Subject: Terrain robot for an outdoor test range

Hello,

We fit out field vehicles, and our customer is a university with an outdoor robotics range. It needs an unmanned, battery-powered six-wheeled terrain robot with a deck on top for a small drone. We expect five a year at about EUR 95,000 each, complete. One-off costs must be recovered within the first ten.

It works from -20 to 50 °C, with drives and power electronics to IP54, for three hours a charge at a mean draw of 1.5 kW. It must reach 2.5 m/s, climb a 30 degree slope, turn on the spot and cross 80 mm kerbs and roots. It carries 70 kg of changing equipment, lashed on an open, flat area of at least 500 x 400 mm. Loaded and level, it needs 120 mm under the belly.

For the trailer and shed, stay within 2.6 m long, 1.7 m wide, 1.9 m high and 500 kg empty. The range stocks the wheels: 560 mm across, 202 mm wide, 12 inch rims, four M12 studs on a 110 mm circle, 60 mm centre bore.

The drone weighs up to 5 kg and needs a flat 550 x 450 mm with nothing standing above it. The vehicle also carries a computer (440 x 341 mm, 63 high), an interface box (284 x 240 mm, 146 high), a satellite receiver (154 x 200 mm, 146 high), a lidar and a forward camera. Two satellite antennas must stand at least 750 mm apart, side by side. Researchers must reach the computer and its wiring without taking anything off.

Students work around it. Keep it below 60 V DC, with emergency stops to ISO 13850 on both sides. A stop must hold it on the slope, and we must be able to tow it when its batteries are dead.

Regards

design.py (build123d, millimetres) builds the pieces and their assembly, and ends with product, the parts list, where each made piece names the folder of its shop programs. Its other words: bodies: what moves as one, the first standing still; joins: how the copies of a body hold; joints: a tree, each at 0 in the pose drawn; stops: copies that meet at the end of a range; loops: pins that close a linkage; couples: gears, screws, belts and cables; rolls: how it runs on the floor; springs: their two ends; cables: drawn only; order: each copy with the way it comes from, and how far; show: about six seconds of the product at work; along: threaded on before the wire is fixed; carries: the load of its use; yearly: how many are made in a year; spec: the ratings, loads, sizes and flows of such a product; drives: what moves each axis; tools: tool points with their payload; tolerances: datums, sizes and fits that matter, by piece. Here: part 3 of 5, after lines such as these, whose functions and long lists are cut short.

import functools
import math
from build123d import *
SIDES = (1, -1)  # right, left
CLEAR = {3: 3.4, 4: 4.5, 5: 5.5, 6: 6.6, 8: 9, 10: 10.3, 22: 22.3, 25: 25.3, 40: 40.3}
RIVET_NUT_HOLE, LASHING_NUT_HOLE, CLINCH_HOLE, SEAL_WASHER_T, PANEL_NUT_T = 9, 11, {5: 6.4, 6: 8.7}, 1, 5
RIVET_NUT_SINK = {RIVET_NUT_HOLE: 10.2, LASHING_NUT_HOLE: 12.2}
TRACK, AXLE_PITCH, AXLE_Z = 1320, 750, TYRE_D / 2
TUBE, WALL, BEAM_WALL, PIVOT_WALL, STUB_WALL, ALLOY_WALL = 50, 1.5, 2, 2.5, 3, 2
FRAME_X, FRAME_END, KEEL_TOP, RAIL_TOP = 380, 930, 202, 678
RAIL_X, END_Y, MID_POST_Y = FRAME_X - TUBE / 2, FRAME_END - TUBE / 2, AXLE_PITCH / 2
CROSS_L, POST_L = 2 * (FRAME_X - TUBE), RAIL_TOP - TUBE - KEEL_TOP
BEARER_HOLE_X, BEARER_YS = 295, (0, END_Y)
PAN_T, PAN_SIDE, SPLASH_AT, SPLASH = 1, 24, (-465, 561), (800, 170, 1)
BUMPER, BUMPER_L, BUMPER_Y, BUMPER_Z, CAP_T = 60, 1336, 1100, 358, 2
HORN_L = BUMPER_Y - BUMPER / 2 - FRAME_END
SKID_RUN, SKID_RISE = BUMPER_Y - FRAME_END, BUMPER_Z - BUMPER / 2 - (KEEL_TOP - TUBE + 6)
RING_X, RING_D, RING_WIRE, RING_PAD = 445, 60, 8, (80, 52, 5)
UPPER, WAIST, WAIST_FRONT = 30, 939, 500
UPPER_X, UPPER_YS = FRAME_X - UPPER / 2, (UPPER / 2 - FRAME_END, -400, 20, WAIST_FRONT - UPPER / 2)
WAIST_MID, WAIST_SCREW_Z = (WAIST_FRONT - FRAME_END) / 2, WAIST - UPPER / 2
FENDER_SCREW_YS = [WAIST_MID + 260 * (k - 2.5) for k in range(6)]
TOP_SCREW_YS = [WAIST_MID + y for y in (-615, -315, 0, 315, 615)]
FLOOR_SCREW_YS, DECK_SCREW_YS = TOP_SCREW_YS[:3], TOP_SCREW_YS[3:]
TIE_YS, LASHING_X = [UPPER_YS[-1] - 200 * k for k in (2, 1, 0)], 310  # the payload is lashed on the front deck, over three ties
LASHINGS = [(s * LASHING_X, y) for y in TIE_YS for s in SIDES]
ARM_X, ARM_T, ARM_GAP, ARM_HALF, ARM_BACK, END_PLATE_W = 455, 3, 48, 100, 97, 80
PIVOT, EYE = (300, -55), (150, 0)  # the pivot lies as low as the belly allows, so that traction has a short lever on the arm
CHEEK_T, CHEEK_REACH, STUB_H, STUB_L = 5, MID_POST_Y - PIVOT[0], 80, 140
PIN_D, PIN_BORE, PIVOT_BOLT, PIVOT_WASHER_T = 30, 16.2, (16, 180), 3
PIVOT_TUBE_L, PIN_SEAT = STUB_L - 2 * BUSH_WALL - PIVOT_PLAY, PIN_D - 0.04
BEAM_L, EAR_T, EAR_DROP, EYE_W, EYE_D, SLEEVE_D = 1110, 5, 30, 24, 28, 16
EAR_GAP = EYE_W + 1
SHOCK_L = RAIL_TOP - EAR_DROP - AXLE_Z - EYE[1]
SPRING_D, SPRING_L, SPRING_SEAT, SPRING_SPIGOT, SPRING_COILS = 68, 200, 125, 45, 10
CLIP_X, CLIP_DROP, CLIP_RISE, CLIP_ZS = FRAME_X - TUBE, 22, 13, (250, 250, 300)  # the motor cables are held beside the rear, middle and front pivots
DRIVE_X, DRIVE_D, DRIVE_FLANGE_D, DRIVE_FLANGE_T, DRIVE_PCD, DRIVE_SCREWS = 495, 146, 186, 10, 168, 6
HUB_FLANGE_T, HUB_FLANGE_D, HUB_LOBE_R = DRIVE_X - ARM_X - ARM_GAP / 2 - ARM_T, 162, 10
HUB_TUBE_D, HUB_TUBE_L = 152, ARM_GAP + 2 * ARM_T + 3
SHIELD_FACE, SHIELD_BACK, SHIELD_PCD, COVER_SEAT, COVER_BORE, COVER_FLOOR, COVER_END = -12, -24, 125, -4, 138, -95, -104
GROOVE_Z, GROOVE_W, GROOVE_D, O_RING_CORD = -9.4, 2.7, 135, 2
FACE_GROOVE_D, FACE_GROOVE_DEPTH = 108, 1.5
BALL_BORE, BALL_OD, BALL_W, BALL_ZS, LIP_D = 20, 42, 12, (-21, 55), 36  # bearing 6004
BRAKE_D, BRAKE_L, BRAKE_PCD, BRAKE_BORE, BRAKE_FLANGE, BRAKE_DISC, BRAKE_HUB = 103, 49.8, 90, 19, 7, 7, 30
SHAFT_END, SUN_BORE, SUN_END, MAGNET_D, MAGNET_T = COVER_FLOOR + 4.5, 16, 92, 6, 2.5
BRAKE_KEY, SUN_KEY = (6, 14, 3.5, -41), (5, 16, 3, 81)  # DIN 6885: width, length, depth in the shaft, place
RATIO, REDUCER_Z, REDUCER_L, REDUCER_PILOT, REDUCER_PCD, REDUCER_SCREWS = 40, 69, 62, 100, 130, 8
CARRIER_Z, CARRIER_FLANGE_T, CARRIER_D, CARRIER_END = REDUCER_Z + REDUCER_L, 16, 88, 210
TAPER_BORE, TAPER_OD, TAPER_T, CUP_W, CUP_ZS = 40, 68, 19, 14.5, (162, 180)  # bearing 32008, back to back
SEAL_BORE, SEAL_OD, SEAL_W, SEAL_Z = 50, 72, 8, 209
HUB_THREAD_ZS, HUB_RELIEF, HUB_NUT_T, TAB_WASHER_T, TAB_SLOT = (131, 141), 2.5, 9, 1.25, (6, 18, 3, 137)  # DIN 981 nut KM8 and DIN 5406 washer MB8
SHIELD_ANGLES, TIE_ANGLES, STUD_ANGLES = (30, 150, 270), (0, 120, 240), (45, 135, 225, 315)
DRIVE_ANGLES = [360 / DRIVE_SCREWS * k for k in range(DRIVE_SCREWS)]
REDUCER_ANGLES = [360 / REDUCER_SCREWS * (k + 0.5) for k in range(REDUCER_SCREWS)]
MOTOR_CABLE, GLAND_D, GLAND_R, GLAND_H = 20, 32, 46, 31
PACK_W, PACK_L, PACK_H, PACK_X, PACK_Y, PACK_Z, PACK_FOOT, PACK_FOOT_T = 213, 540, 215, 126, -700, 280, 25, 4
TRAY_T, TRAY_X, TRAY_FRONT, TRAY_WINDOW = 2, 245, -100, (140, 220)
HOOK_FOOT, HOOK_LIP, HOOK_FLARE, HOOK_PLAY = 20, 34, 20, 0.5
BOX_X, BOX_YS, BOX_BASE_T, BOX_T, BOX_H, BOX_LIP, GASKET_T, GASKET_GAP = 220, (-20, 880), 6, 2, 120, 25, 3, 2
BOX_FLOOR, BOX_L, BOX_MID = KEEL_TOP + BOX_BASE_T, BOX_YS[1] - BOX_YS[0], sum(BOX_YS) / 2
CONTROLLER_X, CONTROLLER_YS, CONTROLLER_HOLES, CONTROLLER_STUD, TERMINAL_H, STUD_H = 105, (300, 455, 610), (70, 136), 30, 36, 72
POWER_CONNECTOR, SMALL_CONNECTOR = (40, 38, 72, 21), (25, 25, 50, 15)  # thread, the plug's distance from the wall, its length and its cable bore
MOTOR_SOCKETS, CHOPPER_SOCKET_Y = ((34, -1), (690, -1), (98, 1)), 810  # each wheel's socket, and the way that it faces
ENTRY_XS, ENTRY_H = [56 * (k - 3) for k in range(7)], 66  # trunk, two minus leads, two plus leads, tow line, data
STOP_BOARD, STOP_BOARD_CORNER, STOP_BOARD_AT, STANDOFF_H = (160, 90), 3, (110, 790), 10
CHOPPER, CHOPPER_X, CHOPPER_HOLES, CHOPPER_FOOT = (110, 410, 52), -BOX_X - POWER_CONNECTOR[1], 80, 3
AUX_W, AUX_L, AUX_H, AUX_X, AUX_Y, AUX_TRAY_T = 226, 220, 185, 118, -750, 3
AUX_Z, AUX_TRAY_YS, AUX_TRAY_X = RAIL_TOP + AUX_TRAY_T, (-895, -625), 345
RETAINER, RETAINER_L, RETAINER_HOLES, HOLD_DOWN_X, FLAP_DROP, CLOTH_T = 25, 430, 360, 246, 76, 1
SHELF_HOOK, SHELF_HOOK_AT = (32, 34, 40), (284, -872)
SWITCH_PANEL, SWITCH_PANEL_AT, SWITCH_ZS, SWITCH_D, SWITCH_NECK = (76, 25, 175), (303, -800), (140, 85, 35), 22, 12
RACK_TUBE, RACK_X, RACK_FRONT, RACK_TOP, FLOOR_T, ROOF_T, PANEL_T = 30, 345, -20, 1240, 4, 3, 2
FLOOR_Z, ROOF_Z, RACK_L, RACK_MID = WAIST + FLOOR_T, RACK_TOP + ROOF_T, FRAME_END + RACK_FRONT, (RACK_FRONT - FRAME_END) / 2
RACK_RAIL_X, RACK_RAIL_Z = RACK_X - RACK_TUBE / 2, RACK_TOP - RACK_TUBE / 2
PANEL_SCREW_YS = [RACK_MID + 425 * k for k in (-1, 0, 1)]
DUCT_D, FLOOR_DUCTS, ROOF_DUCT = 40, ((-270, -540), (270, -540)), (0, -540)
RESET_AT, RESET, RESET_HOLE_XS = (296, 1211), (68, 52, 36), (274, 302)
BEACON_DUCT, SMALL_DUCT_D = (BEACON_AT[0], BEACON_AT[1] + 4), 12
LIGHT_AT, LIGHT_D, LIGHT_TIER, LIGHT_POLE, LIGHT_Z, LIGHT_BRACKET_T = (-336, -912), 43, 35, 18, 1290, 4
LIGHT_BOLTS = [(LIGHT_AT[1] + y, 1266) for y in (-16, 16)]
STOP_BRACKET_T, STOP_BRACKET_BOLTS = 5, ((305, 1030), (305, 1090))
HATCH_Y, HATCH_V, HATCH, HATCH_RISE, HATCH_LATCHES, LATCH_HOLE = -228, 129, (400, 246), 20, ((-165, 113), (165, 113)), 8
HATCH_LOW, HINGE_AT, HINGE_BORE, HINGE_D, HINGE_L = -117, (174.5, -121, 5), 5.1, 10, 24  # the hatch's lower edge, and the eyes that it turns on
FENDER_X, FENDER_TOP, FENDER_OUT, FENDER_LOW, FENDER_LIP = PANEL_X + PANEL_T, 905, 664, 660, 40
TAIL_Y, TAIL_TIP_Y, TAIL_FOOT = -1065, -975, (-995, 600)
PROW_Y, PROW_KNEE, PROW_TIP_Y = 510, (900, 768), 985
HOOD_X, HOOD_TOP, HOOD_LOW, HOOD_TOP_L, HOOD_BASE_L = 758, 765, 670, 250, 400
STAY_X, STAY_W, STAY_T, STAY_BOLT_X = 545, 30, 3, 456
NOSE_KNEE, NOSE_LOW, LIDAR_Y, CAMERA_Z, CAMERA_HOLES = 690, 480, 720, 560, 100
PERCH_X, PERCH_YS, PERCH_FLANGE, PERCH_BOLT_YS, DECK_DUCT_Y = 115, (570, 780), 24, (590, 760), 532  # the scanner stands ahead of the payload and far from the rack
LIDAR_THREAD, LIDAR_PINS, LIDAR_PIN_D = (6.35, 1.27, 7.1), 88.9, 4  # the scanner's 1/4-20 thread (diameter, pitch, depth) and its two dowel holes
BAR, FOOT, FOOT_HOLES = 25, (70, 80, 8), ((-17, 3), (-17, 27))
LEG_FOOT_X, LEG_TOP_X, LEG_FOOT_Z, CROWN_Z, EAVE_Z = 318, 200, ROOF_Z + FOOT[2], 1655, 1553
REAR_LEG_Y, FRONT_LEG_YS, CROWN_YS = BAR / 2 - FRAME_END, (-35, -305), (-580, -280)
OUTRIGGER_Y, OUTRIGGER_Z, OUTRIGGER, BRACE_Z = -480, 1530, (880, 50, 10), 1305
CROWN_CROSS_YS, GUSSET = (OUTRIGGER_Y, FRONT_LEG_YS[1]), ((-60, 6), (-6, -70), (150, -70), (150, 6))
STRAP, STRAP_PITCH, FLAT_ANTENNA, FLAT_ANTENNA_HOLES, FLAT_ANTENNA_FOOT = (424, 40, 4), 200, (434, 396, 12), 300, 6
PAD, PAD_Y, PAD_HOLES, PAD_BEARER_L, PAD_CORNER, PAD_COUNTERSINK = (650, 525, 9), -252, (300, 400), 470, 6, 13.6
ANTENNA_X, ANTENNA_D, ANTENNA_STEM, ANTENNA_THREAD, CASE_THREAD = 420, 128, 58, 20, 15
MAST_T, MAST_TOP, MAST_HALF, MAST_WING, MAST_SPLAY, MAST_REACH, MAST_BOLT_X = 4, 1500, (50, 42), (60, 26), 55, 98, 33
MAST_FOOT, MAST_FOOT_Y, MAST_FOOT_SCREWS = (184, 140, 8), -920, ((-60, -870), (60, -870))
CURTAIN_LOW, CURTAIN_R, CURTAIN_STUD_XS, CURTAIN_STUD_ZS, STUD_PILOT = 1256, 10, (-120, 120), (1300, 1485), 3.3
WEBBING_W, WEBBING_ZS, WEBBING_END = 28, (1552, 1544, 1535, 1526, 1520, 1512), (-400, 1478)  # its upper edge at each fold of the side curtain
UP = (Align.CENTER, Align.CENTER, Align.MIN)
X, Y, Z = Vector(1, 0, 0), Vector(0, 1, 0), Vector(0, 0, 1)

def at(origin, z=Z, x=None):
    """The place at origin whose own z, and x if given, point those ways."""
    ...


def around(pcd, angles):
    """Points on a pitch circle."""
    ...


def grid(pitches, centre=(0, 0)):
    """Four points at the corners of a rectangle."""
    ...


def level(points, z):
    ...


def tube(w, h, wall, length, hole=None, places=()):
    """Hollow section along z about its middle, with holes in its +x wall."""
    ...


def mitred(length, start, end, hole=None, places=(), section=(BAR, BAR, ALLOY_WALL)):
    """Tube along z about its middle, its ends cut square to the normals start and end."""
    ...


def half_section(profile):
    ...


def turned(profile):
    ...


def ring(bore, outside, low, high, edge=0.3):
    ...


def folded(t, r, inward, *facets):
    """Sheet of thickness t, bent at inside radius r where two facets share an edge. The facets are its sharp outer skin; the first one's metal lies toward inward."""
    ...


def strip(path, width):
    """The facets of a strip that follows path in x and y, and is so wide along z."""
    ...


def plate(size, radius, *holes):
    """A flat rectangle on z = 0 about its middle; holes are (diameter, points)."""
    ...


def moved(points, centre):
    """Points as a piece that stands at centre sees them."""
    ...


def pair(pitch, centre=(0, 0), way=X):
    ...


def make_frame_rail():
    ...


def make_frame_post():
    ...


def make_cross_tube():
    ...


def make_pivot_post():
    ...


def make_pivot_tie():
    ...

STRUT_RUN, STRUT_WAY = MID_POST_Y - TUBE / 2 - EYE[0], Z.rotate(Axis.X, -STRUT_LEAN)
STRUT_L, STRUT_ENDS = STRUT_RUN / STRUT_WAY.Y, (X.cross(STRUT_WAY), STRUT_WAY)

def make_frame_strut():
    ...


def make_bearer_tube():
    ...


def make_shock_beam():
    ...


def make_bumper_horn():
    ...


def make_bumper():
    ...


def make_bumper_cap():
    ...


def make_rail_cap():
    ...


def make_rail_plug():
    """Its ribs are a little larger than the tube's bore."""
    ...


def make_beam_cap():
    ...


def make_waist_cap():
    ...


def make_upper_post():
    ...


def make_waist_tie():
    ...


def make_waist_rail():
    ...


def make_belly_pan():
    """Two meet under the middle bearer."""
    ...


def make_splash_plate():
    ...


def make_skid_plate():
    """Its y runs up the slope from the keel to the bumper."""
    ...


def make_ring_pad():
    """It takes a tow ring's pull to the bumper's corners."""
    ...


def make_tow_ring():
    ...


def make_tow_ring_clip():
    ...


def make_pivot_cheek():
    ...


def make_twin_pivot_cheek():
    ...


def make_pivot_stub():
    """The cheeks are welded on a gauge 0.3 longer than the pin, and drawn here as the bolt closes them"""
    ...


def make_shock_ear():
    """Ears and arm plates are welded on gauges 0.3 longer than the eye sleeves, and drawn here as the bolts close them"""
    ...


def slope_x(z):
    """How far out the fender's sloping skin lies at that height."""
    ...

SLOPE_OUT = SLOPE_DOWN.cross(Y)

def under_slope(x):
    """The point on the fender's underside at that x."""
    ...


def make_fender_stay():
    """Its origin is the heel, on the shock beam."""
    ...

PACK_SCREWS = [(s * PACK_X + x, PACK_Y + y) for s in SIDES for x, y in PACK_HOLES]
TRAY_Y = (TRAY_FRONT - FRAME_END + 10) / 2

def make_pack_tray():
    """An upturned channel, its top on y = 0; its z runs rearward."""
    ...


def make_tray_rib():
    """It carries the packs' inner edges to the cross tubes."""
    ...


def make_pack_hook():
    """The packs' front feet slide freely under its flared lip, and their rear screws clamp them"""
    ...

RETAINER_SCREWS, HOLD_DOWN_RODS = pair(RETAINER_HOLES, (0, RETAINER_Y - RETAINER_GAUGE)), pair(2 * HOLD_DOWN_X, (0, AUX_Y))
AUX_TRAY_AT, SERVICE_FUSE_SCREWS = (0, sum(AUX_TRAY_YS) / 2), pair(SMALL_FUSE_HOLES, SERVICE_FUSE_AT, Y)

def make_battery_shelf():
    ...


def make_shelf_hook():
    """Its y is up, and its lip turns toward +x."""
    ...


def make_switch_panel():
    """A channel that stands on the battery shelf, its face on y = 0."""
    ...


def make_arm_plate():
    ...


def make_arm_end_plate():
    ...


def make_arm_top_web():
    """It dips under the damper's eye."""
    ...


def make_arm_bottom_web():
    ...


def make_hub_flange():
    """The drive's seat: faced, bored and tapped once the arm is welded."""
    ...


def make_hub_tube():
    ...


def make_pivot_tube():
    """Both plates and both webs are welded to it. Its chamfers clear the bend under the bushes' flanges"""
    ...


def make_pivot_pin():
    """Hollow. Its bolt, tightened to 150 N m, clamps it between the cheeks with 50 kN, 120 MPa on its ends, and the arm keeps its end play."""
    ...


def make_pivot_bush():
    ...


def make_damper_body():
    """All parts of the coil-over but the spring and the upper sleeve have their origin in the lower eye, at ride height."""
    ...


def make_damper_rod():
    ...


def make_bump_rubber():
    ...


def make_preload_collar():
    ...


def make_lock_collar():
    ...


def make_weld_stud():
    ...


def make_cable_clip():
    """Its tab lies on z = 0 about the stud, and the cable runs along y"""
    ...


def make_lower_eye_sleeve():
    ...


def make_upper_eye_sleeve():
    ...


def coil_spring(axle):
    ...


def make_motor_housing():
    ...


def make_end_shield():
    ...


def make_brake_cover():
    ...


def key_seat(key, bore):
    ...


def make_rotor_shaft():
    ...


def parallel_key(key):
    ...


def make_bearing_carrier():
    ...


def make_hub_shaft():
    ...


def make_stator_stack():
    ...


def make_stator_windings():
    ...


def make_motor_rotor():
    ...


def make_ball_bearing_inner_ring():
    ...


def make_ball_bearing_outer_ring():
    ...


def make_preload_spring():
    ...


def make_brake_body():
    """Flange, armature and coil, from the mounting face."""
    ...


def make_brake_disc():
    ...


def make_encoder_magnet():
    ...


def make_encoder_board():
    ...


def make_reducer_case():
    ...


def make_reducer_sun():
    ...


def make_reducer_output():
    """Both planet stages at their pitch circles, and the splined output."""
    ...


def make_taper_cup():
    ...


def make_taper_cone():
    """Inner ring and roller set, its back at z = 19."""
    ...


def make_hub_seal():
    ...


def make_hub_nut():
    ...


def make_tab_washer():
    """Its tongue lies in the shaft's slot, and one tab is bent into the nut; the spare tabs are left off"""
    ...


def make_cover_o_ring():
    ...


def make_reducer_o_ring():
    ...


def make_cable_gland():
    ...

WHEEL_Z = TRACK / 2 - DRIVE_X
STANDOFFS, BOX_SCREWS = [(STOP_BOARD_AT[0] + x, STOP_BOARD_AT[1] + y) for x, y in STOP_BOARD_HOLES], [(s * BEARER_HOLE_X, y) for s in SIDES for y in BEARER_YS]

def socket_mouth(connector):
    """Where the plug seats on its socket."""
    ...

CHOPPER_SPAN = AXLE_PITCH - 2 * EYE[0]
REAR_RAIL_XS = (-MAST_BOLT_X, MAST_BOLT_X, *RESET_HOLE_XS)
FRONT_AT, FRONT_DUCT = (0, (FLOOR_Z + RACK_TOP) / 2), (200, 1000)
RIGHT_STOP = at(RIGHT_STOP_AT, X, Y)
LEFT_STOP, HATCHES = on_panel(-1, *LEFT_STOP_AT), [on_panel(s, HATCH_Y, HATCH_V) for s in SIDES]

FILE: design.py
def make_hatch():
    """It stands off the panel, so that air passes at its ends. It turns on pins at its lower edge and drops open onto the fender; it is drawn shut"""
    edge, foot = HATCH[1] / 2, HATCH[1] / 2 - 24
    path = [(HATCH_LOW, PANEL_T), (-foot, PANEL_T), (12 - foot, HATCH_RISE + PANEL_T), (foot - 12, HATCH_RISE + PANEL_T), (foot, PANEL_T), (edge, PANEL_T)]
    with BuildPart() as hatch:
        add(folded(PANEL_T, PANEL_T, -Z, *[[(x, y, z) for y, z, x in facet] for facet in strip(path, HATCH[0])]))
        with Locations(*HATCH_LATCHES):
            Hole(LATCH_HOLE / 2, 2 * PANEL_T)
        with Locations(*pair(HATCH[0], (0, HATCH_LOW))):
            Box(HATCH[0] - 2 * HINGE_AT[0], 6, 4 * PANEL_T, mode=Mode.SUBTRACT)  # clears the panel's eyes
    return hatch.part


def make_hatch_latch():
    """A quarter-turn stud that stays in the hatch, with a wing for the hand; its cam is left off"""
    tip = -2 * PANEL_T - 5
    with BuildPart() as latch:
        add(turned([(0, tip), (5, tip, 0.5), (5, -PANEL_T), (LATCH_HOLE, -PANEL_T), (LATCH_HOLE, 0), (14, 0), (14, 3, 0.5), (0, 3)]))
        with Locations((0, 0, 2)):
            Box(24, 5, 12, align=UP)
    return latch.part


def make_hatch_catch():
    return turned([(5, -0.9), (CLINCH_HOLE[5], -0.9), (CLINCH_HOLE[5], 0), (12, 0), (12, 6), (5, 6)])


def make_hatch_eye():
    return ring(HINGE_BORE, HINGE_D, -HINGE_L / 2, HINGE_L / 2)


def make_hatch_pin():
    """Its knurled end sits in the panel's eye, and the hatch's eye turns on the rest."""
    knurl = HINGE_BORE + 0.04
    return turned([(0, -HINGE_L), (5, -HINGE_L, 0.5), (5, HINGE_L - 10), (knurl, HINGE_L - 10), (knurl, HINGE_L, 0.5), (0, HINGE_L)])


CORNERS = [(s, y, way) for s in SIDES for y, way in ((-AXLE_PITCH, 1), (0, 1), (AXLE_PITCH, -1))]  # side, axle, and the way to the pivot: the front arms lead
SHOCK_YS = [y + way * EYE[0] for _, y, way in CORNERS[:3]]


def stay_bolt(s, y):
    """The place of the bolt on the fender's skin over a stay."""
    p = under_slope(STAY_BOLT_X) + SLOPE_OUT * PANEL_T
    return at((s * p.X, y, p.Z), (s * SLOPE_OUT.X, 0, SLOPE_OUT.Z))


@functools.cache
def make_fender_right():
    on = lambda y, z: Vector(slope_x(z), y, z)
    off = lambda corner, toward: corner + (toward - corner).normalized() * 22  # relief where two bends meet
    tail, tip, foot = on(TAIL_Y, FENDER_TOP), on(TAIL_TIP_Y, FENDER_LOW), Vector(FENDER_X, *TAIL_FOOT)
    prow, knee, chin = on(PROW_Y, FENDER_TOP), on(*PROW_KNEE), Vector(FENDER_X, FRAME_END, NOSE_KNEE - 8)
    top, low = HOOD_TOP_L / 2 - 13, HOOD_BASE_L / 2 - 15
    arches = [on(axle + y, z) for axle in (AXLE_PITCH, 0, -AXLE_PITCH) for y, z in ((low, FENDER_LOW), (top, HOOD_TOP - 12), (-top, HOOD_TOP - 12), (-low, FENDER_LOW))]
    hem = [off(tail, prow), off(prow, tail)]
    with BuildPart() as fender:
        add(folded(PANEL_T, PANEL_T, -Z,
                   [*hem, off(prow, knee), knee, on(PROW_TIP_Y, FENDER_LOW), *arches, tip, off(tail, tip)],
                   [*hem, hem[1] + Z * FENDER_LIP, hem[0] + Z * FENDER_LIP + Y * 18],
                   [tip, off(tail, tip), off(tail, foot), foot],
                   [knee, off(prow, knee), off(prow, chin) + (chin - prow) * 0.05, chin]))
        with Locations(*[at((FENDER_X, y, WAIST_SCREW_Z), X) for y in FENDER_SCREW_YS], *[stay_bolt(1, y) for y in SHOCK_YS]):
            Hole(CLEAR[6] / 2, 2 * PANEL_T)
    return fender.part


def make_fender_left():
    with BuildPart() as fender:
        add(mirror(make_fender_right(), Plane.YZ, mode=Mode.PRIVATE))
    return fender.part


def make_wheel_hoods():
    """One strip, folded up over each wheel; its inner edge lies on the fender."""
    path = [(axle + y / 2, z) for axle in (-AXLE_PITCH, 0, AXLE_PITCH) for y, z in ((-HOOD_BASE_L, HOOD_LOW), (-HOOD_TOP_L, HOOD_TOP), (HOOD_TOP_L, HOOD_TOP), (HOOD_BASE_L, HOOD_LOW))]
    inner, outer = [Vector(slope_x(z - PANEL_T), y, z) for y, z in path], [Vector(HOOD_X, y, z) for y, z in path]
    flap = lambda top, end: [inner[top], inner[end], inner[end] + X * 35, outer[top] + (outer[end] - outer[top]) * 0.35, outer[top]]
    with BuildPart() as hoods:
        add(folded(PANEL_T, PANEL_T, -Z, *[[inner[k], inner[k + 1], outer[k + 1], outer[k]] for k in range(1, len(path) - 2)], flap(1, 0), flap(-2, -1)))
    return hoods.part


DECK_Z, DECK_FRONT, NOSE_Y, DECK_DUCT_D = WAIST + PANEL_T, WAIST_FRONT + 3, FRAME_END + PANEL_T, 16


def on_nose(x, y):
    """A place on the nose's slope; z points out."""
    down = Vector(0, NOSE_Y - DECK_FRONT, NOSE_KNEE - DECK_Z)
    return at(Vector(x, DECK_FRONT, DECK_Z) + down * ((y - DECK_FRONT) / down.Y), X.cross(down), X)


DECK_DUCT, PERCH_BOLTS = on_nose(0, DECK_DUCT_Y), [on_nose(s * (PERCH_X + PERCH_FLANGE - 10), y) for s in SIDES for y in PERCH_BOLT_YS]
DECK_SCREWS = [at((s * UPPER_X, y, DECK_Z)) for s in SIDES for y in DECK_SCREW_YS] + [at((s * BEARER_HOLE_X, NOSE_Y, RAIL_TOP - TUBE / 2), Y) for s in SIDES]
CAMERA, LIDAR_PIN = at((0, NOSE_Y, CAMERA_Z), Y, X), Pos(LIDAR_PINS / 2, LIDAR_Y, DECK_Z)


def make_nose():
    path = [(RACK_FRONT + 8, DECK_Z), (DECK_FRONT, DECK_Z), (NOSE_Y, NOSE_KNEE), (NOSE_Y, NOSE_LOW)]
    with BuildPart() as nose:
        add(folded(PANEL_T, PANEL_T, -Z, *[[(x, y, z) for y, z, x in facet] for facet in strip(path, 2 * FRAME_X - 4)]))
        for d, places in ((CLEAR[6], DECK_SCREWS), (10, level(LASHINGS, DECK_Z)), (DECK_DUCT_D, (CAMERA, DECK_DUCT)), (CLEAR[5], PERCH_BOLTS + [CAMERA * Pos(p) for p in pair(CAMERA_HOLES)])):
            with Locations(*places):
                Hole(d / 2, 2 * PANEL_T)
    return nose.part


def make_lidar_perch():
    top, foot = lambda x: [Vector(x, y, DECK_Z) for y in PERCH_YS], lambda x: [(on_nose(x, y) * Pos(0, 0, PANEL_T)).position for y in PERCH_YS]
    between = lambda a, b: a + b[::-1]
    with BuildPart() as perch:
        add(folded(PANEL_T, PANEL_T, -Z, between(top(-PERCH_X), top(PERCH_X)),
                   *[facet for s in SIDES for facet in (between(top(s * PERCH_X), foot(s * PERCH_X)), between(foot(s * PERCH_X), foot(s * (PERCH_X + PERCH_FLANGE))))]))
        for d, places in ((CLEAR[6], [(0, LIDAR_Y, DECK_Z)]), (LIDAR_PIN_D, [LIDAR_PIN]), (CLEAR[5], PERCH_BOLTS)):
            with Locations(*places):
                Hole(d / 2, 2 * PANEL_T)
    return perch.part


# ---------------------------------------------------------------- tower

LEG_TOP_Z = CROWN_Z - BAR / 2
LEG_LEAN = math.atan2(LEG_FOOT_X - LEG_TOP_X, LEG_TOP_Z - LEG_FOOT_Z)


def leg_x(z, out=0):
    """The legs' middle at that height, or a plane so far outside it."""
    return LEG_FOOT_X - (z - LEG_FOOT_Z) * math.tan(LEG_LEAN) + out / math.cos(LEG_LEAN)


def front_leg_y(z):
    return FRONT_LEG_YS[0] + (FRONT_LEG_YS[1] - FRONT_LEG_YS[0]) * (z - LEG_FOOT_Z) / (LEG_TOP_Z - LEG_FOOT_Z)


def tower_out(s):
    return Vector(s * math.cos(LEG_LEAN), 0, math.sin(LEG_LEAN))


def member(a, b, x, square_to):
    """A tube from a to b whose ends lie square to one way: its place, its length, and that way in its own axes."""
    plane = Plane((Vector(a) + Vector(b)) / 2, x_dir=x, z_dir=Vector(b) - Vector(a))
    return Location(plane), (Vector(b) - Vector(a)).length, Vector(*(square_to.dot(way) for way in (plane.x_dir, plane.y_dir, plane.z_dir)))


REAR_LEGS = [member((s * LEG_FOOT_X, REAR_LEG_Y, LEG_FOOT_Z), (s * leg_x(EAVE_Z - BAR / 2), REAR_LEG_Y, EAVE_Z - BAR / 2), tower_out(s), Z) for s in SIDES]
FRONT_LEGS = [member((s * LEG_FOOT_X, FRONT_LEG_YS[0], LEG_FOOT_Z), (s * LEG_TOP_X, FRONT_LEG_YS[1], LEG_TOP_Z), tower_out(s), Z) for s in SIDES]
RAFTERS = [member((s * LEG_TOP_X, REAR_LEG_Y + BAR / 2, EAVE_Z), (s * LEG_TOP_X, CROWN_YS[0], CROWN_Z), X, Y) for s in SIDES]
RAFTER_WAY = Plane(RAFTERS[0][0]).z_dir
ROOF_SLOPE = at(RAFTERS[0][0].position - X * LEG_TOP_X, X.cross(RAFTER_WAY), X) * Pos(0, 0, BAR / 2)
SIDE_STUDS = [at(Vector(leg_x(z), y, z) + tower_out(1) * (BAR / 2 + CLOTH_T), tower_out(1)) for y, z in [*[(REAR_LEG_Y, z) for z in CURTAIN_STUD_ZS], (front_leg_y(CURTAIN_STUD_ZS[1]), CURTAIN_STUD_ZS[1])]]
REAR_STUDS = [at((x, REAR_LEG_Y + BAR / 2 + CLOTH_T, EAVE_Z), Y) for x in CURTAIN_STUD_XS]


def along_leg(leg, studs):
    return [Plane(leg[0]).to_local_coords(stud.position).Z for stud in studs]


def make_rear_leg():
    _, length, way = REAR_LEGS[0]
    return mitred(length, way, way, STUD_PILOT, along_leg(REAR_LEGS[0], SIDE_STUDS[:2]))


def front_leg(k):
    _, length, way = FRONT_LEGS[k]
    return mitred(length, way, way, STUD_PILOT, along_leg(FRONT_LEGS[0], SIDE_STUDS[2:]))


def make_front_leg_right():
    return front_leg(0)


def make_front_leg_left():
    return front_leg(1)


def make_rafter():
    _, length, way = RAFTERS[0]
    return mitred(length, way, way)


BRACE_L, EAVE_L = 2 * leg_x(BRACE_Z, -BAR / 2), 484


def make_tower_brace():
    """Its x is up."""
    return mitred(BRACE_L, (-math.sin(LEG_LEAN), 0, math.cos(LEG_LEAN)), (math.sin(LEG_LEAN), 0, math.cos(LEG_LEAN)))


def make_eave():
    return tube(BAR, BAR, ALLOY_WALL, EAVE_L, STUD_PILOT, CURTAIN_STUD_XS)


def make_crown_rail():
    return tube(BAR, BAR, ALLOY_WALL, CROWN_YS[1] - CROWN_YS[0])


def make_crown_tie():
    return tube(BAR, BAR, ALLOY_WALL, 2 * LEG_TOP_X - BAR)


def make_outrigger_hanger():
    return tube(BAR, BAR, ALLOY_WALL, LEG_TOP_Z - OUTRIGGER_Z)


def make_crown_gusset():
    """Its origin is where the hanger's middle meets the crown rail's; x runs forward, y up."""
    with BuildPart() as gusset:
        with BuildSketch() as outline:
            Polygon(*GUSSET, align=None)
            fillet(outline.vertices(), 5)
        extrude(amount=PANEL_T / 2, both=True)
    return gusset.part


def make_pad_bearer():
    return tube(BAR, BAR, ALLOY_WALL, PAD_BEARER_L, RIVET_NUT_HOLE, (-PAD_HOLES[1] / 2, PAD_HOLES[1] / 2))


def make_tower_foot():
    return plate(FOOT, 5, (6, FOOT_HOLES))


def make_outrigger():
    return plate(OUTRIGGER, 12, (CLEAR[8], pair(2 * ANTENNA_X)))


def make_antenna_strap():
    return plate(STRAP, 3, (CLEAR[5], pair(FLAT_ANTENNA_HOLES)))


def make_landing_pad():
    with BuildPart() as pad:
        add(plate(PAD, PAD_CORNER))
        with Locations(*level(grid(PAD_HOLES), PAD[2])):
            CounterSinkHole(CLEAR[6] / 2, PAD_COUNTERSINK / 2, counter_sink_angle=90)
    return pad.part


FLAT_ANTENNA_SCREWS, FLAT_ANTENNA_SHIFT = grid((FLAT_ANTENNA_HOLES, STRAP_PITCH)), -20


def make_flat_antenna():
    with BuildPart() as antenna:
        with Locations((0, FLAT_ANTENNA_SHIFT, FLAT_ANTENNA_FOOT)):
            add(plate(FLAT_ANTENNA, 12))
        fillet(antenna.faces().sort_by(Axis.Z)[-1].edges(), 3)
        with Locations(*FLAT_ANTENNA_SCREWS):
            Cylinder(10, FLAT_ANTENNA_FOOT, align=UP)
            Hole(2.5, CASE_THREAD)
    return antenna.part


def make_disc_antenna():
    """With its stem, which takes the 5/8-11 thread and has an M8 foot."""
    r, h = ANTENNA_D / 2, ANTENNA_STEM
    with BuildPart() as antenna:
        with BuildSketch(Plane.XZ):
            with BuildLine():
                Polyline((0, h + 28), (0, ANTENNA_THREAD), (4, ANTENNA_THREAD), (4, 0), (14, 0), (14, 6), (10, 9), (10, h - 12), (22, h), (r - 4, h + 8), (r, h + 12))
                ThreePointArc((r, h + 12), (r / 2, h + 24), (0, h + 28))
            make_face()
        revolve(axis=Axis.Z)
        with Locations((30, 0, h - 24)):
            Cylinder(6, 30, align=UP)  # TNC socket
    return antenna.part


MAST_Y = -FRAME_END


def make_mast_foot():
    """The mast's tongue passes through it, and the mast's wings are welded on it."""
    with BuildPart() as foot:
        add(plate(MAST_FOOT, 8, (6, moved(MAST_FOOT_SCREWS, (0, MAST_FOOT_Y)))))
        with Locations((0, MAST_Y - MAST_T / 2 - MAST_FOOT_Y)):
            Box(2 * MAST_HALF[0] + 1, MAST_T + 2, 4 * MAST_FOOT[2], mode=Mode.SUBTRACT)
    return foot.part


def make_antenna_mast():
    """Its origin is the middle of its bolts, on the face that seats on the rack."""
    h, low = MAST_TOP - MAST_T - RACK_RAIL_Z, ROOF_Z + MAST_FOOT[2] + 0.3 - RACK_RAIL_Z
    splay = lambda s: Vector(s * math.cos(math.radians(MAST_SPLAY)), -math.sin(math.radians(MAST_SPLAY)), 0)
    edge = lambda s: [Vector(s * MAST_HALF[0], 0, low), Vector(s * MAST_HALF[1], 0, h - 14)]
    top, tongue = [Vector(s * (MAST_HALF[1] - 10), 0, h + MAST_T) for s in SIDES], lambda s: [Vector(s * (MAST_HALF[0] - 5), 0, z) for z in (-14, low - 6)]
    wing = lambda s: (lambda a, b: [a, b, b + splay(s) * MAST_WING[1], a + splay(s) * MAST_WING[0]])(*edge(s))
    with BuildPart() as mast:
        add(folded(MAST_T, MAST_T, -Y, [*tongue(1), *edge(1), *top, *reversed(edge(-1)), *reversed(tongue(-1))], wing(1), wing(-1),
                   [*top, top[1] - Y * (MAST_REACH + 20), top[0] - Y * (MAST_REACH + 20)]))
        with BuildSketch(Plane.XZ):
            with Locations((0, h - 50)):
                Polygon((0, -32), (20, 0), (0, 32), (-20, 0), align=None)
            with Locations((0, 112)), GridLocations(48, 0, 2, 1):
                SlotOverall(112, 13, rotation=90)
            with Locations(*pair(2 * MAST_BOLT_X)):
                Circle(CLEAR[6] / 2)
        extrude(amount=MAST_T, mode=Mode.SUBTRACT)
        with Locations((0, -MAST_REACH, h)):
            Hole(CLEAR[8] / 2, 2 * MAST_T)
    return mast.part


def pleats(hem, gathers, start, tops):
    """Fold lines of a hanging cloth, as (foot, head) points. Each width of the hem is gathered by its factor toward the eave, where the first begins at start."""
    heads = [Vector(*start, EAVE_Z)]
    for a, b, factor in zip(hem, hem[1:], gathers):
        heads.append(heads[-1] + (Vector(b) - Vector(a)) * factor)
    feet = [Vector(*p, CURTAIN_LOW) for p in hem]
    return [(foot, foot + (head - foot) * ((top - CURTAIN_LOW) / (EAVE_Z - CURTAIN_LOW))) for foot, head, top in zip(feet, heads, tops)]


def make_rear_curtain():
    y, high, low = REAR_LEG_Y + BAR / 2, EAVE_Z + 11, EAVE_Z - 22
    hem = [(290, y + 88), (222, y + 66), (160, y), (85, y), (45, y + 26), (-5, y + 4), (-50, y + 30), (-95, y), (-185, y), (-218, y + 34), (-274, y + 20), (-324, y + 64), (-290, y + 165), (-312, y + 265), (-288, y + 370)]
    gathers = (0.4, 0.4, 0.92, 0.9, 0.9, 0.9, 0.9, 0.8, 0.45, 0.4, 0.25, 0.8, 0.9, 0.9)
    folds = pleats(hem, gathers, (202, y + 0.4 * 88), [low, low] + [high] * 7 + [low] * 6)
    with BuildPart() as curtain:
        add(folded(CLOTH_T, CURTAIN_R, Y, *[[a, b, d, c] for (a, b), (c, d) in zip(folds, folds[1:])]))
        with Locations(*REAR_STUDS):
            Hole(2.5, 2 * CLOTH_T)
    return curtain.part


def on_legs(out, y, z):
    """A point so far outside the canvas that lies on the right legs."""
    return Vector(leg_x(z, BAR / 2 + CLOTH_T + out), y, z)


SIDE_HEM = [(0, -FRAME_END - 10), (0, -860), (12, -790), (3, -715), (13, -630), (2, -545), (11, -495), (0, -440)]
SIDE_FOLDS = [[on_legs(*p) for p in fold] for fold in pleats(SIDE_HEM, (0.8, 0.6, 0.6, 0.6, 0.6, 0.6, 0.6), SIDE_HEM[0], (1534, 1550, 1562, 1575, 1590, 1604, 1612, 1620))]


def make_curtain_strap():
    """Webbing, sewn on across the side curtain's folds."""
    lines = [[foot + (head - foot) * ((z - drop - foot.Z) / (head - foot).Z) for drop in (WEBBING_W, 0)] for (foot, head), z in zip(SIDE_FOLDS[2:], WEBBING_ZS)]
    lines.append([on_legs(0, WEBBING_END[0], WEBBING_END[1] - drop) for drop in (WEBBING_W, 0)])
    with BuildPart() as strap:
        add(folded(CLOTH_T, CURTAIN_R, -X, *[[p + tower_out(1) * CLOTH_T for p in (a, b, d, c)] for (a, b), (c, d) in zip(lines, lines[1:])]))
    return strap.part


def make_side_curtain():
    """It lies on the right legs and wraps round the rear one."""
    corner, on, folds = SIDE_HEM[0][1], on_legs, SIDE_FOLDS
    flap = [*folds[0], Vector(170, corner, 1534), Vector(150, corner, 1495), Vector(262, corner, CURTAIN_LOW)]
    fly = [*folds[-1], on(0, -560, 1620), on(0, -520, 1506), on(0, front_leg_y(1506) + 30, 1506), on(0, front_leg_y(1470) + 20, 1470), on(0, -360, CURTAIN_LOW)]
    with BuildPart() as curtain:
        add(folded(CLOTH_T, CURTAIN_R, -X, *[[a, b, d, c] for (a, b), (c, d) in zip(folds, folds[1:])], flap, fly))
        with Locations(*SIDE_STUDS):
            Hole(2.5, 2 * CLOTH_T)
    return curtain.part


# ---------------------------------------------------------------- fasteners

def hex_socket(flats, top, depth):
    with BuildSketch(Plane.XY.offset(top)) as section:
        RegularPolygon(flats / 2, 6, major_radius=False)
    extrude(section.sketch, amount=-depth, mode=Mode.SUBTRACT)


@functools.cache
def cap_screw(d, length):
    head, key = {3: (5.5, 2.5), 4: (7, 3), 5: (8.5, 4), 6: (10, 5), 8: (13, 6), 10: (16, 8), 16: (24, 14)}[d]
    with BuildPart() as screw:
        revolve(half_section([(0, -length), (d, -length, 0.1 * d), (d, 0), (head, 0), (head, d, 0.1 * d), (0, d)]), Axis.Z)
        hex_socket(key, d, 0.55 * d)
    return screw.part


@functools.cache
def button_screw(d, length):
    head, key = {5: (9.5, 3), 6: (10.5, 4)}[d]
    with BuildPart() as screw:
        revolve(half_section([(0, -length), (d, -length, 0.1 * d), (d, 0), (head, 0), (head, 0.08 * d), (0.88 * head, 0.25 * d), (0.5 * head, 0.55 * d), (0, 0.55 * d)]), Axis.Z)
        hex_socket(key, 0.55 * d, 0.35 * d)
    return screw.part


def make_pad_screw():
    with BuildPart() as screw:
        revolve(half_section([(0, -25), (6, -25, 0.6), (6, -3.7), (13.4, 0), (0, 0)]), Axis.Z)
        hex_socket(4, 0, 2.5)
    return screw.part


def hex_nut(d, flats, height, collar=0):
    with BuildPart() as nut:
        with BuildSketch():
            RegularPolygon(flats / 2, 6, major_radius=False)
        extrude(amount=height)
        if collar:
            Cylinder(0.46 * flats, height + collar, align=UP)
        Hole(d / 2)
    return nut.part


@functools.cache
def lock_nut(d):
    return hex_nut(d, *{5: (8, 4.7, 1.5), 6: (10, 5.2, 1.8), 10: (16, 8.4, 3), 16: (24, 14.8, 4.8)}[d])


def make_resistor_nut():
    """DIN 980 V M6, all metal: the braking resistor's feet run too hot for a nylon insert."""
    return hex_nut(6, 10, 4.5, 1.5)


def panel_nut(d):
    return hex_nut(d, {22: 27, 25: 30, 40: 46}[d], PANEL_NUT_T)


def make_pivot_washer():
    return ring(17, 30, 0, PIVOT_WASHER_T, 0.2)


def clinch_nut(d):
    outside, height = {5: (8.7, 2), 6: (11, 4)}[d]
    return turned([(d, -0.9), (CLINCH_HOLE[d], -0.9), (CLINCH_HOLE[d], 0), (outside, 0), (outside, height), (d, height)])


def grommet(hole, wall, length):
    """Its lip lies on z = 0, and its sleeve is a little larger than the hole."""
    return turned([(hole - 2 * wall, -length, 0.3), (hole + 0.3, -length, 0.5), (hole + 0.3, 0), (hole + 5, 0), (hole + 5, 2, 1), (hole - 2 * wall, 2, 0.8)])


def make_duct_grommet():
    return grommet(DUCT_D, 2.5, 8)

def make_deck_grommet():
    return grommet(DECK_DUCT_D, 2.5, 6)


def make_camera_grommet():
    return grommet(DECK_DUCT_D, 2.5, PANEL_T)


def make_small_grommet():
    return grommet(SMALL_DUCT_D, 2, STOP_BRACKET_T)


def rivet_nut(d, hole, neck, length):
    return turned([(d, -length), (hole, -length, 0.4), (hole, -0.6), (RIVET_NUT_SINK[hole], 0), (d + 1.2, 0), (d + 1.2, -neck), (d, -neck)])


def make_rivet_nut():
    return rivet_nut(6, RIVET_NUT_HOLE, 8, 14.5)


def make_lashing_nut():
    return rivet_nut(8, LASHING_NUT_HOLE, 4, 12)


def make_eye_bolt():
    """DIN 580 M8."""
    with BuildPart() as bolt:
        revolve(half_section([(0, -13), (8, -13, 0.8), (8, 0), (20, 0), (20, 3), (15, 6), (0, 6)]), Axis.Z)
        with Locations(at((0, 0, 18.5), Y)):
            Torus(14, 4)
    return bolt.part


def make_board_standoff():
    with BuildPart() as standoff:
        with BuildSketch():
            RegularPolygon(2.75, 6, major_radius=False)
        extrude(amount=STANDOFF_H)
        Cylinder(1.5, 6, align=(Align.CENTER, Align.CENTER, Align.MAX))
        with Locations((0, 0, STANDOFF_H)):
            Hole(1.5, 7)
    return standoff.part


HOLD_DOWN_ROD_L, HOLD_DOWN_TAIL = 220, 11


def make_hold_down_rod():
    return turned([(0, -HOLD_DOWN_ROD_L), (6, -HOLD_DOWN_ROD_L, 0.5), (6, 0, 0.5), (0, 0)])


def make_canvas_stud():
    return turned([(0, -13), (1, -13), (4.2, -9.5), (4.2, 0), (14, 0), (14, 1.5), (9, 4), (0, 4)])


# ---------------------------------------------------------------- where the pieces stand

def flip(z):
    """Turned over, at that height."""
    return at((0, 0, z), -Z, X)


def standing(points, z):
    return [Pos(x, y, z) for x, y in points]


def hanging(points, z):
    return [Pos(x, y) * flip(z) for x, y in points]


def each(frames, *places):
    """Those places in each of the frames."""
    return [frame * place for frame in frames for place in places]


def crosswise(y, z, holes=Y):
    return at((0, y, z), X, holes)


def mouths(middle, length, way=Y, ends=(-1, 1)):
    """The places of the caps in a level tube."""
    return [at(Vector(middle) + way * e * (length / 2 - CAP_T), way * e, Z.cross(way * e)) for e in ends]


def copies(piece, places):
    return [place * piece for place in places]


KEEL_Z, SIDE_RAIL_Z, PIVOT_Z = KEEL_TOP - TUBE / 2, RAIL_TOP - TUBE / 2, AXLE_Z + PIVOT[1]
CHEEK_XS, ENDS, LID_Z = [ARM_X + s * (STUB_L + CHEEK_T) / 2 for s in (-1, 1)], (-1, 1), BOX_FLOOR + BOX_H + GASKET_GAP
ARMS = [at((s * ARM_X, y, AXLE_Z), way * X, way * Y) for s, y, way in CORNERS]
DRIVES = [at((s * DRIVE_X, y, AXLE_Z), s * X, s * Y) for s, y, _ in CORNERS]
PIVOTS = [at((s * ARM_X, y + way * PIVOT[0], PIVOT_Z), s * X, Z) for s, y, way in CORNERS]
SHOCKS = [Pos(s * ARM_X, y + way * EYE[0], AXLE_Z + EYE[1]) for s, y, way in CORNERS]
LOWER_EYES, UPPER_EYES = ([shock * at((0, 0, z), s * X, s * Y) for shock, (s, _, _) in zip(SHOCKS, CORNERS)] for z in (0, SHOCK_L))
WHEELS, TAPERS = each(DRIVES, Pos(0, 0, WHEEL_Z)), each(DRIVES, flip(CUP_ZS[0]), Pos(0, 0, CUP_ZS[1]))
BALL_BEARINGS = each(DRIVES, *[Pos(0, 0, z) for z in BALL_ZS])
RING_PADS = [at((s * RING_X, -BUMPER_Y - BUMPER / 2, BUMPER_Z), -Y, X) for s in SIDES]
TOW_RINGS, HOOK_Y = each(RING_PADS, Pos(0, 6, RING_PAD[2])), PACK_Y + PACK_L + PACK_FOOT + (PACK_FOOT_T + HOOK_PLAY) / math.tan(math.radians(HOOK_FLARE))
CLIPS = [at((s * CLIP_X, y + way * MID_POST_Y, CLIP_ZS[k % 3]), -s * X, Z) for k, (s, y, way) in enumerate(CORNERS)]
PACKS = [Pos(s * PACK_X, PACK_Y, PACK_Z) for s in SIDES]
STRUTS = [at((s * RAIL_X, y + way * EYE[0], RAIL_TOP - TUBE), (0, -way * STRUT_WAY.Y, STRUT_WAY.Z), way * X) * Pos(0, 0, -STRUT_L / 2) for s, y, way in CORNERS]
RAIL_CAPS = [p for z, ends in ((KEEL_Z, ENDS), (SIDE_RAIL_Z, (1,))) for s in SIDES for p in mouths((s * RAIL_X, 0, z), 2 * FRAME_END, ends=ends)]
POWER_SOCKETS = [at((s * BOX_X, y, BOX_FLOOR + TERMINAL_H), s * X, -s * way * Z) for s in SIDES for y, way in MOTOR_SOCKETS] + [at((-BOX_X, CHOPPER_SOCKET_Y, BOX_FLOOR + TERMINAL_H), -X, -Y)]
SMALL_SOCKETS = [at((x, BOX_YS[0], BOX_FLOOR + ENTRY_H), -Y, X) for x in ENTRY_XS]
POWER_PLUGS, SMALL_PLUGS = each(POWER_SOCKETS, socket_mouth(POWER_CONNECTOR)), each(SMALL_SOCKETS, socket_mouth(SMALL_CONNECTOR))
CHOPPER_PLACE = Pos(CHOPPER_X, MID_POST_Y, RAIL_TOP + TUBE)
CHOPPER_STUDS = each([CHOPPER_PLACE], *standing(grid((CHOPPER_HOLES, CHOPPER_SPAN)), 0))
SWITCHES = [at((SWITCH_PANEL_AT[0], SWITCH_PANEL_AT[1] + PANEL_T, AUX_Z + z), -Y, X) for z in SWITCH_ZS]
PANEL_NUTS = [at((s * RACK_X, y, RACK_RAIL_Z), s * X) for s in SIDES for y in PANEL_SCREW_YS]
REAR_NUTS = [at((x, -FRAME_END, RACK_RAIL_Z), -Y) for x in REAR_RAIL_XS]
FRAME_NUTS = [*[at((s * FRAME_X, y, WAIST_SCREW_Z), s * X) for s in SIDES for y in FENDER_SCREW_YS], *[Pos(s * UPPER_X, y, WAIST) for s in SIDES for y in TOP_SCREW_YS],
              *standing(BOX_SCREWS, KEEL_TOP), *each(DECK_SCREWS[-2:], Pos(0, 0, -PANEL_T))]
PAD_Z, PAD_NUTS = CROWN_Z + 1.5 * BAR, grid(PAD_HOLES, (0, PAD_Y))
TOWER_CAPS = [*mouths((0, REAR_LEG_Y, EAVE_Z), EAVE_L, X), *[p for s in SIDES for p in mouths((s * PAD_HOLES[0] / 2, PAD_Y, CROWN_Z + BAR), PAD_BEARER_L)],
              *[p for s in SIDES for p in mouths((s * LEG_TOP_X, sum(CROWN_YS) / 2, CROWN_Z), CROWN_YS[1] - CROWN_YS[0], ends=(1,))]]
DUCTS = standing(FLOOR_DUCTS, FLOOR_Z) + standing([ROOF_DUCT], ROOF_Z) + [at((FRONT_DUCT[0], RACK_FRONT + PANEL_T, FRONT_DUCT[1]), Y)]
AUX_TOP, STOP_SEAT_TS = AUX_Z + AUX_H, (STOP_BRACKET_T, PANEL_T)
STOPS, RESET_BOX, LIGHT = [RIGHT_STOP, LEFT_STOP], at((RESET_AT[0], MAST_Y, RESET_AT[1]), -Y, X), Pos(*LIGHT_AT, LIGHT_Z)
ANTENNAS = [at((s * ANTENNA_X, OUTRIGGER_Y, OUTRIGGER_Z), Z, -s * X) for s in SIDES] + [Pos(0, MAST_Y - MAST_REACH, MAST_TOP)]
STAY_BOLTS = [stay_bolt(s, y) for s in SIDES for y in SHOCK_YS]
HATCH_HINGES = each(HATCHES, *[at((e * HINGE_AT[0], HINGE_AT[1], HINGE_AT[2]), e * X) for e in ENDS])
BRACKET_BOLTS = [(at((x, RACK_FRONT, z), Y), STOP_BRACKET_T) for x, z in STOP_BRACKET_BOLTS] + [(at((-RACK_X, y, z), -X), LIGHT_BRACKET_T) for y, z in LIGHT_BOLTS]

if __name__ == "__main__":
    assembly = Compound(children=[
        *copies(make_frame_rail(), [at((s * RAIL_X, 0, z), Y, X) for s in SIDES for z in (KEEL_Z, SIDE_RAIL_Z)]),  # Frame rail
        *copies(make_frame_post(), [Pos(s * RAIL_X, y, KEEL_TOP + POST_L / 2) for s in SIDES for y in (-END_Y, END_Y)]),  # Frame post
        *copies(make_pivot_post(), [Pos(s * RAIL_X, e * MID_POST_Y, KEEL_TOP + POST_L / 2) for s in SIDES for e in ENDS]),  # Pivot post
        *copies(make_cross_tube(), [crosswise(-END_Y, z) for z in (KEEL_Z, SIDE_RAIL_Z)]),  # Cross tube
        *copies(make_pivot_tie(), [crosswise(e * MID_POST_Y, KEEL_Z) for e in ENDS]),  # Pivot tie
        *copies(make_frame_strut(), STRUTS),  # Frame strut
        *copies(make_bearer_tube(), [crosswise(y, KEEL_Z, Z) for y in BEARER_YS] + [crosswise(END_Y, SIDE_RAIL_Z)]),  # Bearer tube
        *copies(make_shock_beam(), [crosswise(y, RAIL_TOP + TUBE / 2) for y in SHOCK_YS]),  # Shock beam
        *copies(make_shock_ear(), each(UPPER_EYES, *[Pos(0, 0, s * (EAR_GAP + EAR_T) / 2) for s in SIDES])),  # Shock ear
        *copies(make_rail_cap(), RAIL_CAPS),  # Rail cap
        *copies(make_rail_plug(), [at((s * RAIL_X, -FRAME_END, SIDE_RAIL_Z), -Y, X) for s in SIDES]),  # Rail plug
        *copies(make_beam_cap(), [p for y in SHOCK_YS for p in mouths((0, y, RAIL_TOP + TUBE / 2), BEAM_L, X)]),  # Beam cap
        *copies(make_waist_cap(), [p for s in SIDES for p in mouths((s * UPPER_X, WAIST_MID, WAIST_SCREW_Z), WAIST_FRONT + FRAME_END)]),  # Waist cap
        *copies(make_fender_stay(), [at((s * STAY_X, y, RAIL_TOP + TUBE), -s * Y, s * X) for s in SIDES for y in SHOCK_YS]),  # Fender stay
        *copies(make_pivot_cheek(), [at((s * x, -MID_POST_Y, PIVOT_Z), -X, -Y) for s in SIDES for x in CHEEK_XS]),  # Pivot cheek
        *copies(make_twin_pivot_cheek(), [at((s * x, MID_POST_Y, PIVOT_Z), X, Y) for s in SIDES for x in CHEEK_XS]),  # Twin pivot cheek
        *copies(make_pivot_stub(), [at((s * ARM_X, e * MID_POST_Y, PIVOT_Z), X, Y) for s in SIDES for e in ENDS]),  # Pivot stub
        *copies(make_bumper_horn(), [at((s * RAIL_X, e * (FRAME_END + HORN_L / 2), BUMPER_Z), Y, X) for e in ENDS for s in SIDES]),  # Bumper horn
        *copies(make_bumper(), [crosswise(e * BUMPER_Y, BUMPER_Z) for e in ENDS]),  # Bumper
        *copies(make_bumper_cap(), [at((s * (BUMPER_L / 2 - CAP_T), e * BUMPER_Y, BUMPER_Z), s * X, s * Y) for e in ENDS for s in SIDES]),  # Bumper cap
        *copies(make_skid_plate(), [at((0, e * FRAME_END, BUMPER_Z - BUMPER / 2 - SKID_RISE), (0, e * SKID_RISE, -SKID_RUN), -e * X) for e in ENDS]),  # Skid plate
        *copies(make_ring_pad(), RING_PADS),  # Ring pad
        *copies(make_tow_ring(), TOW_RINGS),  # Tow ring
        *copies(make_tow_ring_clip(), TOW_RINGS),  # Tow ring clip
        *copies(make_belly_pan(), [at((0, e * (FRAME_END + 1) / 2, KEEL_TOP - TUBE - PAN_T), -Y, X) for e in ENDS]),  # Belly pan
        *copies(make_splash_plate(), [at((s * FRAME_X, *SPLASH_AT), s * X, Y) for s in SIDES]),  # Splash plate
        at((0, TRAY_Y, PACK_Z), -Y, X) * make_pack_tray(),  # Pack tray-1
        at((-TRAY_T / 2, TRAY_Y, (KEEL_TOP + PACK_Z - TRAY_T) / 2), X, Y) * make_tray_rib(),  # Tray rib-1
        crosswise(HOOK_Y, PACK_Z) * make_pack_hook(),  # Pack hook-1
        *copies(clinch_nut(6), hanging(PACK_SCREWS, PACK_Z - TRAY_T) + hanging(RETAINER_SCREWS, RAIL_TOP)),  # Tray nut
        *copies(clinch_nut(5), hanging(SERVICE_FUSE_SCREWS, RAIL_TOP)),  # Fuse nut
        Pos(*AUX_TRAY_AT, RAIL_TOP) * make_battery_shelf(),  # Battery shelf-1
        *copies(make_shelf_hook(), [at((s * SHELF_HOOK_AT[0], SHELF_HOOK_AT[1], AUX_Z), -s * Y, s * X) for s in SIDES]),  # Shelf hook
        Pos(*SWITCH_PANEL_AT, AUX_Z + SWITCH_PANEL[2] / 2) * make_switch_panel(),  # Switch panel-1
        *copies(make_upper_post(), [Pos(s * UPPER_X, y, (RAIL_TOP + WAIST - UPPER) / 2) for s in SIDES for y in UPPER_YS]),  # Upper post
        *copies(make_waist_rail(), [at((s * UPPER_X, WAIST_MID, WAIST_SCREW_Z), -s * Y, s * X) for s in SIDES]),  # Waist rail
        *copies(make_waist_tie(), [crosswise(y, WAIST_SCREW_Z, Z) for y in TIE_YS]),  # Waist tie
        *copies(make_lashing_nut(), standing(LASHINGS, WAIST)),  # Lashing nut
        *copies(make_rivet_nut(), FRAME_NUTS),  # Frame nut
        *copies(make_weld_stud(), CLIPS),  # Clip stud
        *copies(make_weld_stud(), CHOPPER_STUDS),  # Resistor stud
        *copies(make_cable_clip(), CLIPS),  # Cable clip
        *copies(lock_nut(6), each(CLIPS, Pos(0, 0, 2))),  # Clip nut

        *copies(make_arm_plate(), each(ARMS, *[Pos(0, 0, s * (ARM_GAP + ARM_T) / 2) for s in SIDES])),  # Arm plate
        *copies(make_arm_top_web(), ARMS),  # Arm top web
        *copies(make_arm_bottom_web(), ARMS),  # Arm bottom web
        *copies(make_arm_end_plate(), each(ARMS, at((-ARM_BACK, 0, 0), -X, Z))),  # Arm end plate
        *copies(make_hub_flange(), DRIVES),  # Hub flange
        *copies(make_hub_tube(), each(DRIVES, Pos(0, 0, -HUB_FLANGE_T - HUB_TUBE_L / 2))),  # Hub tube
        *copies(make_pivot_tube(), PIVOTS),  # Pivot tube
        *copies(make_pivot_bush(), each(PIVOTS, Pos(0, 0, PIVOT_TUBE_L / 2), flip(-PIVOT_TUBE_L / 2))),  # Pivot bush
        *copies(make_pivot_pin(), PIVOTS),  # Pivot pin
        *copies(make_pivot_washer(), each(PIVOTS, Pos(0, 0, STUB_L / 2 + CHEEK_T), flip(-STUB_L / 2 - CHEEK_T))),  # Pivot washer
        *copies(cap_screw(*PIVOT_BOLT), each(PIVOTS, Pos(0, 0, STUB_L / 2 + CHEEK_T + PIVOT_WASHER_T))),  # Pivot bolt
        *copies(lock_nut(PIVOT_BOLT[0]), each(PIVOTS, flip(-STUB_L / 2 - CHEEK_T - PIVOT_WASHER_T))),  # Pivot nut
        *copies(make_damper_body(), SHOCKS),  # Damper body
        *copies(make_damper_rod(), SHOCKS),  # Damper rod
        *copies(make_bump_rubber(), SHOCKS),  # Bump rubber
        *copies(make_preload_collar(), SHOCKS),  # Preload collar
        *copies(make_lock_collar(), SHOCKS),  # Lock collar
        *copies(coil_spring("Rear"), each(SHOCKS[0::3], Pos(0, 0, SPRING_SEAT))),  # Rear coil spring
        *copies(coil_spring("Middle"), each(SHOCKS[1::3], Pos(0, 0, SPRING_SEAT))),  # Middle coil spring
        *copies(coil_spring("Front"), each(SHOCKS[2::3], Pos(0, 0, SPRING_SEAT))),  # Front coil spring
        *copies(make_lower_eye_sleeve(), LOWER_EYES),  # Lower eye sleeve
        *copies(make_upper_eye_sleeve(), UPPER_EYES),  # Upper eye sleeve
        *copies(cap_screw(10, 70), each(LOWER_EYES, Pos(0, 0, ARM_GAP / 2 + ARM_T))),  # Lower shock bolt
        *copies(cap_screw(10, 50), each(UPPER_EYES, Pos(0, 0, EAR_GAP / 2 + EAR_T))),  # Upper shock bolt
        *copies(lock_nut(10), each(LOWER_EYES, flip(-ARM_GAP / 2 - ARM_T))),  # Lower shock nut
        *copies(lock_nut(10), each(UPPER_EYES, flip(-EAR_GAP / 2 - EAR_T))),  # Upper shock nut

        *copies(make_motor_housing(), DRIVES),  # Motor housing
        *copies(make_stator_stack(), DRIVES),  # Motor stator
        *copies(make_stator_windings(), DRIVES),  # Stator windings
        *copies(make_motor_rotor(), DRIVES),  # Motor rotor
        *copies(make_rotor_shaft(), DRIVES),  # Rotor shaft
        *copies(make_ball_bearing_inner_ring(), BALL_BEARINGS),  # Rotor bearing inner ring
        *copies(make_ball_bearing_outer_ring(), BALL_BEARINGS),  # Rotor bearing outer ring
        *copies(make_preload_spring(), each(DRIVES, Pos(0, 0, BALL_ZS[0] - 1))),  # Wave washer
        *copies(make_end_shield(), DRIVES),  # End shield
        *copies(parallel_key(BRAKE_KEY), each(DRIVES, key_seat(BRAKE_KEY, BRAKE_BORE))),  # Brake key
        *copies(parallel_key(SUN_KEY), each(DRIVES, key_seat(SUN_KEY, SUN_BORE))),  # Sun key
        *copies(make_brake_body(), each(DRIVES, flip(SHIELD_BACK))),  # Brake body
        *copies(make_brake_disc(), DRIVES),  # Brake disc
        *copies(make_encoder_magnet(), each(DRIVES, Pos(0, 0, SHAFT_END))),  # Encoder magnet
        *copies(make_encoder_board(), each(DRIVES, Pos(0, 0, COVER_FLOOR))),  # Encoder board
        *copies(make_brake_cover(), DRIVES),  # Brake cover
        *copies(make_cover_o_ring(), each(DRIVES, Pos(0, 0, GROOVE_Z + GROOVE_W / 2))),  # Cover O-ring
        *copies(make_cable_gland(), each(DRIVES, Pos(0, GLAND_R) * flip(COVER_END))),  # Motor gland
        *copies(make_reducer_o_ring(), each(DRIVES, Pos(0, 0, REDUCER_Z - FACE_GROOVE_DEPTH / 2), Pos(0, 0, CARRIER_Z + FACE_GROOVE_DEPTH / 2))),  # Reducer O-ring
        *copies(make_reducer_case(), DRIVES),  # Reducer case
        *copies(make_reducer_sun(), DRIVES),  # Reducer sun
        *copies(make_reducer_output(), DRIVES),  # Reducer output
        *copies(make_bearing_carrier(), DRIVES),  # Bearing carrier
        *copies(make_taper_cup(), TAPERS),  # Hub bearing cup
        *copies(make_taper_cone(), TAPERS),  # Hub bearing cone
        *copies(make_hub_seal(), each(DRIVES, flip(SEAL_Z))),  # Hub seal
        *copies(make_hub_shaft(), DRIVES),  # Hub shaft
        *copies(make_tab_washer(), each(DRIVES, flip(CUP_ZS[0] - TAPER_T))),  # Hub tab washer
        *copies(make_hub_nut(), each(DRIVES, flip(CUP_ZS[0] - TAPER_T - TAB_WASHER_T))),  # Hub nut
        *copies(cap_screw(8, 20), each(DRIVES, *standing(around(DRIVE_PCD, DRIVE_ANGLES), DRIVE_FLANGE_T))),  # Drive screw, thread lock
        *copies(cap_screw(6, 90), each(DRIVES, *standing(around(REDUCER_PCD, REDUCER_ANGLES), CARRIER_Z + CARRIER_FLANGE_T))),  # Reducer screw, thread lock
        *copies(cap_screw(5, 20), each(DRIVES, *hanging(around(SHIELD_PCD, SHIELD_ANGLES), SHIELD_BACK))),  # Shield screw, thread lock
        *copies(cap_screw(5, 60), each(DRIVES, *hanging(around(BRAKE_PCD, SHIELD_ANGLES), SHIELD_BACK - BRAKE_L))),  # Brake screw, thread lock
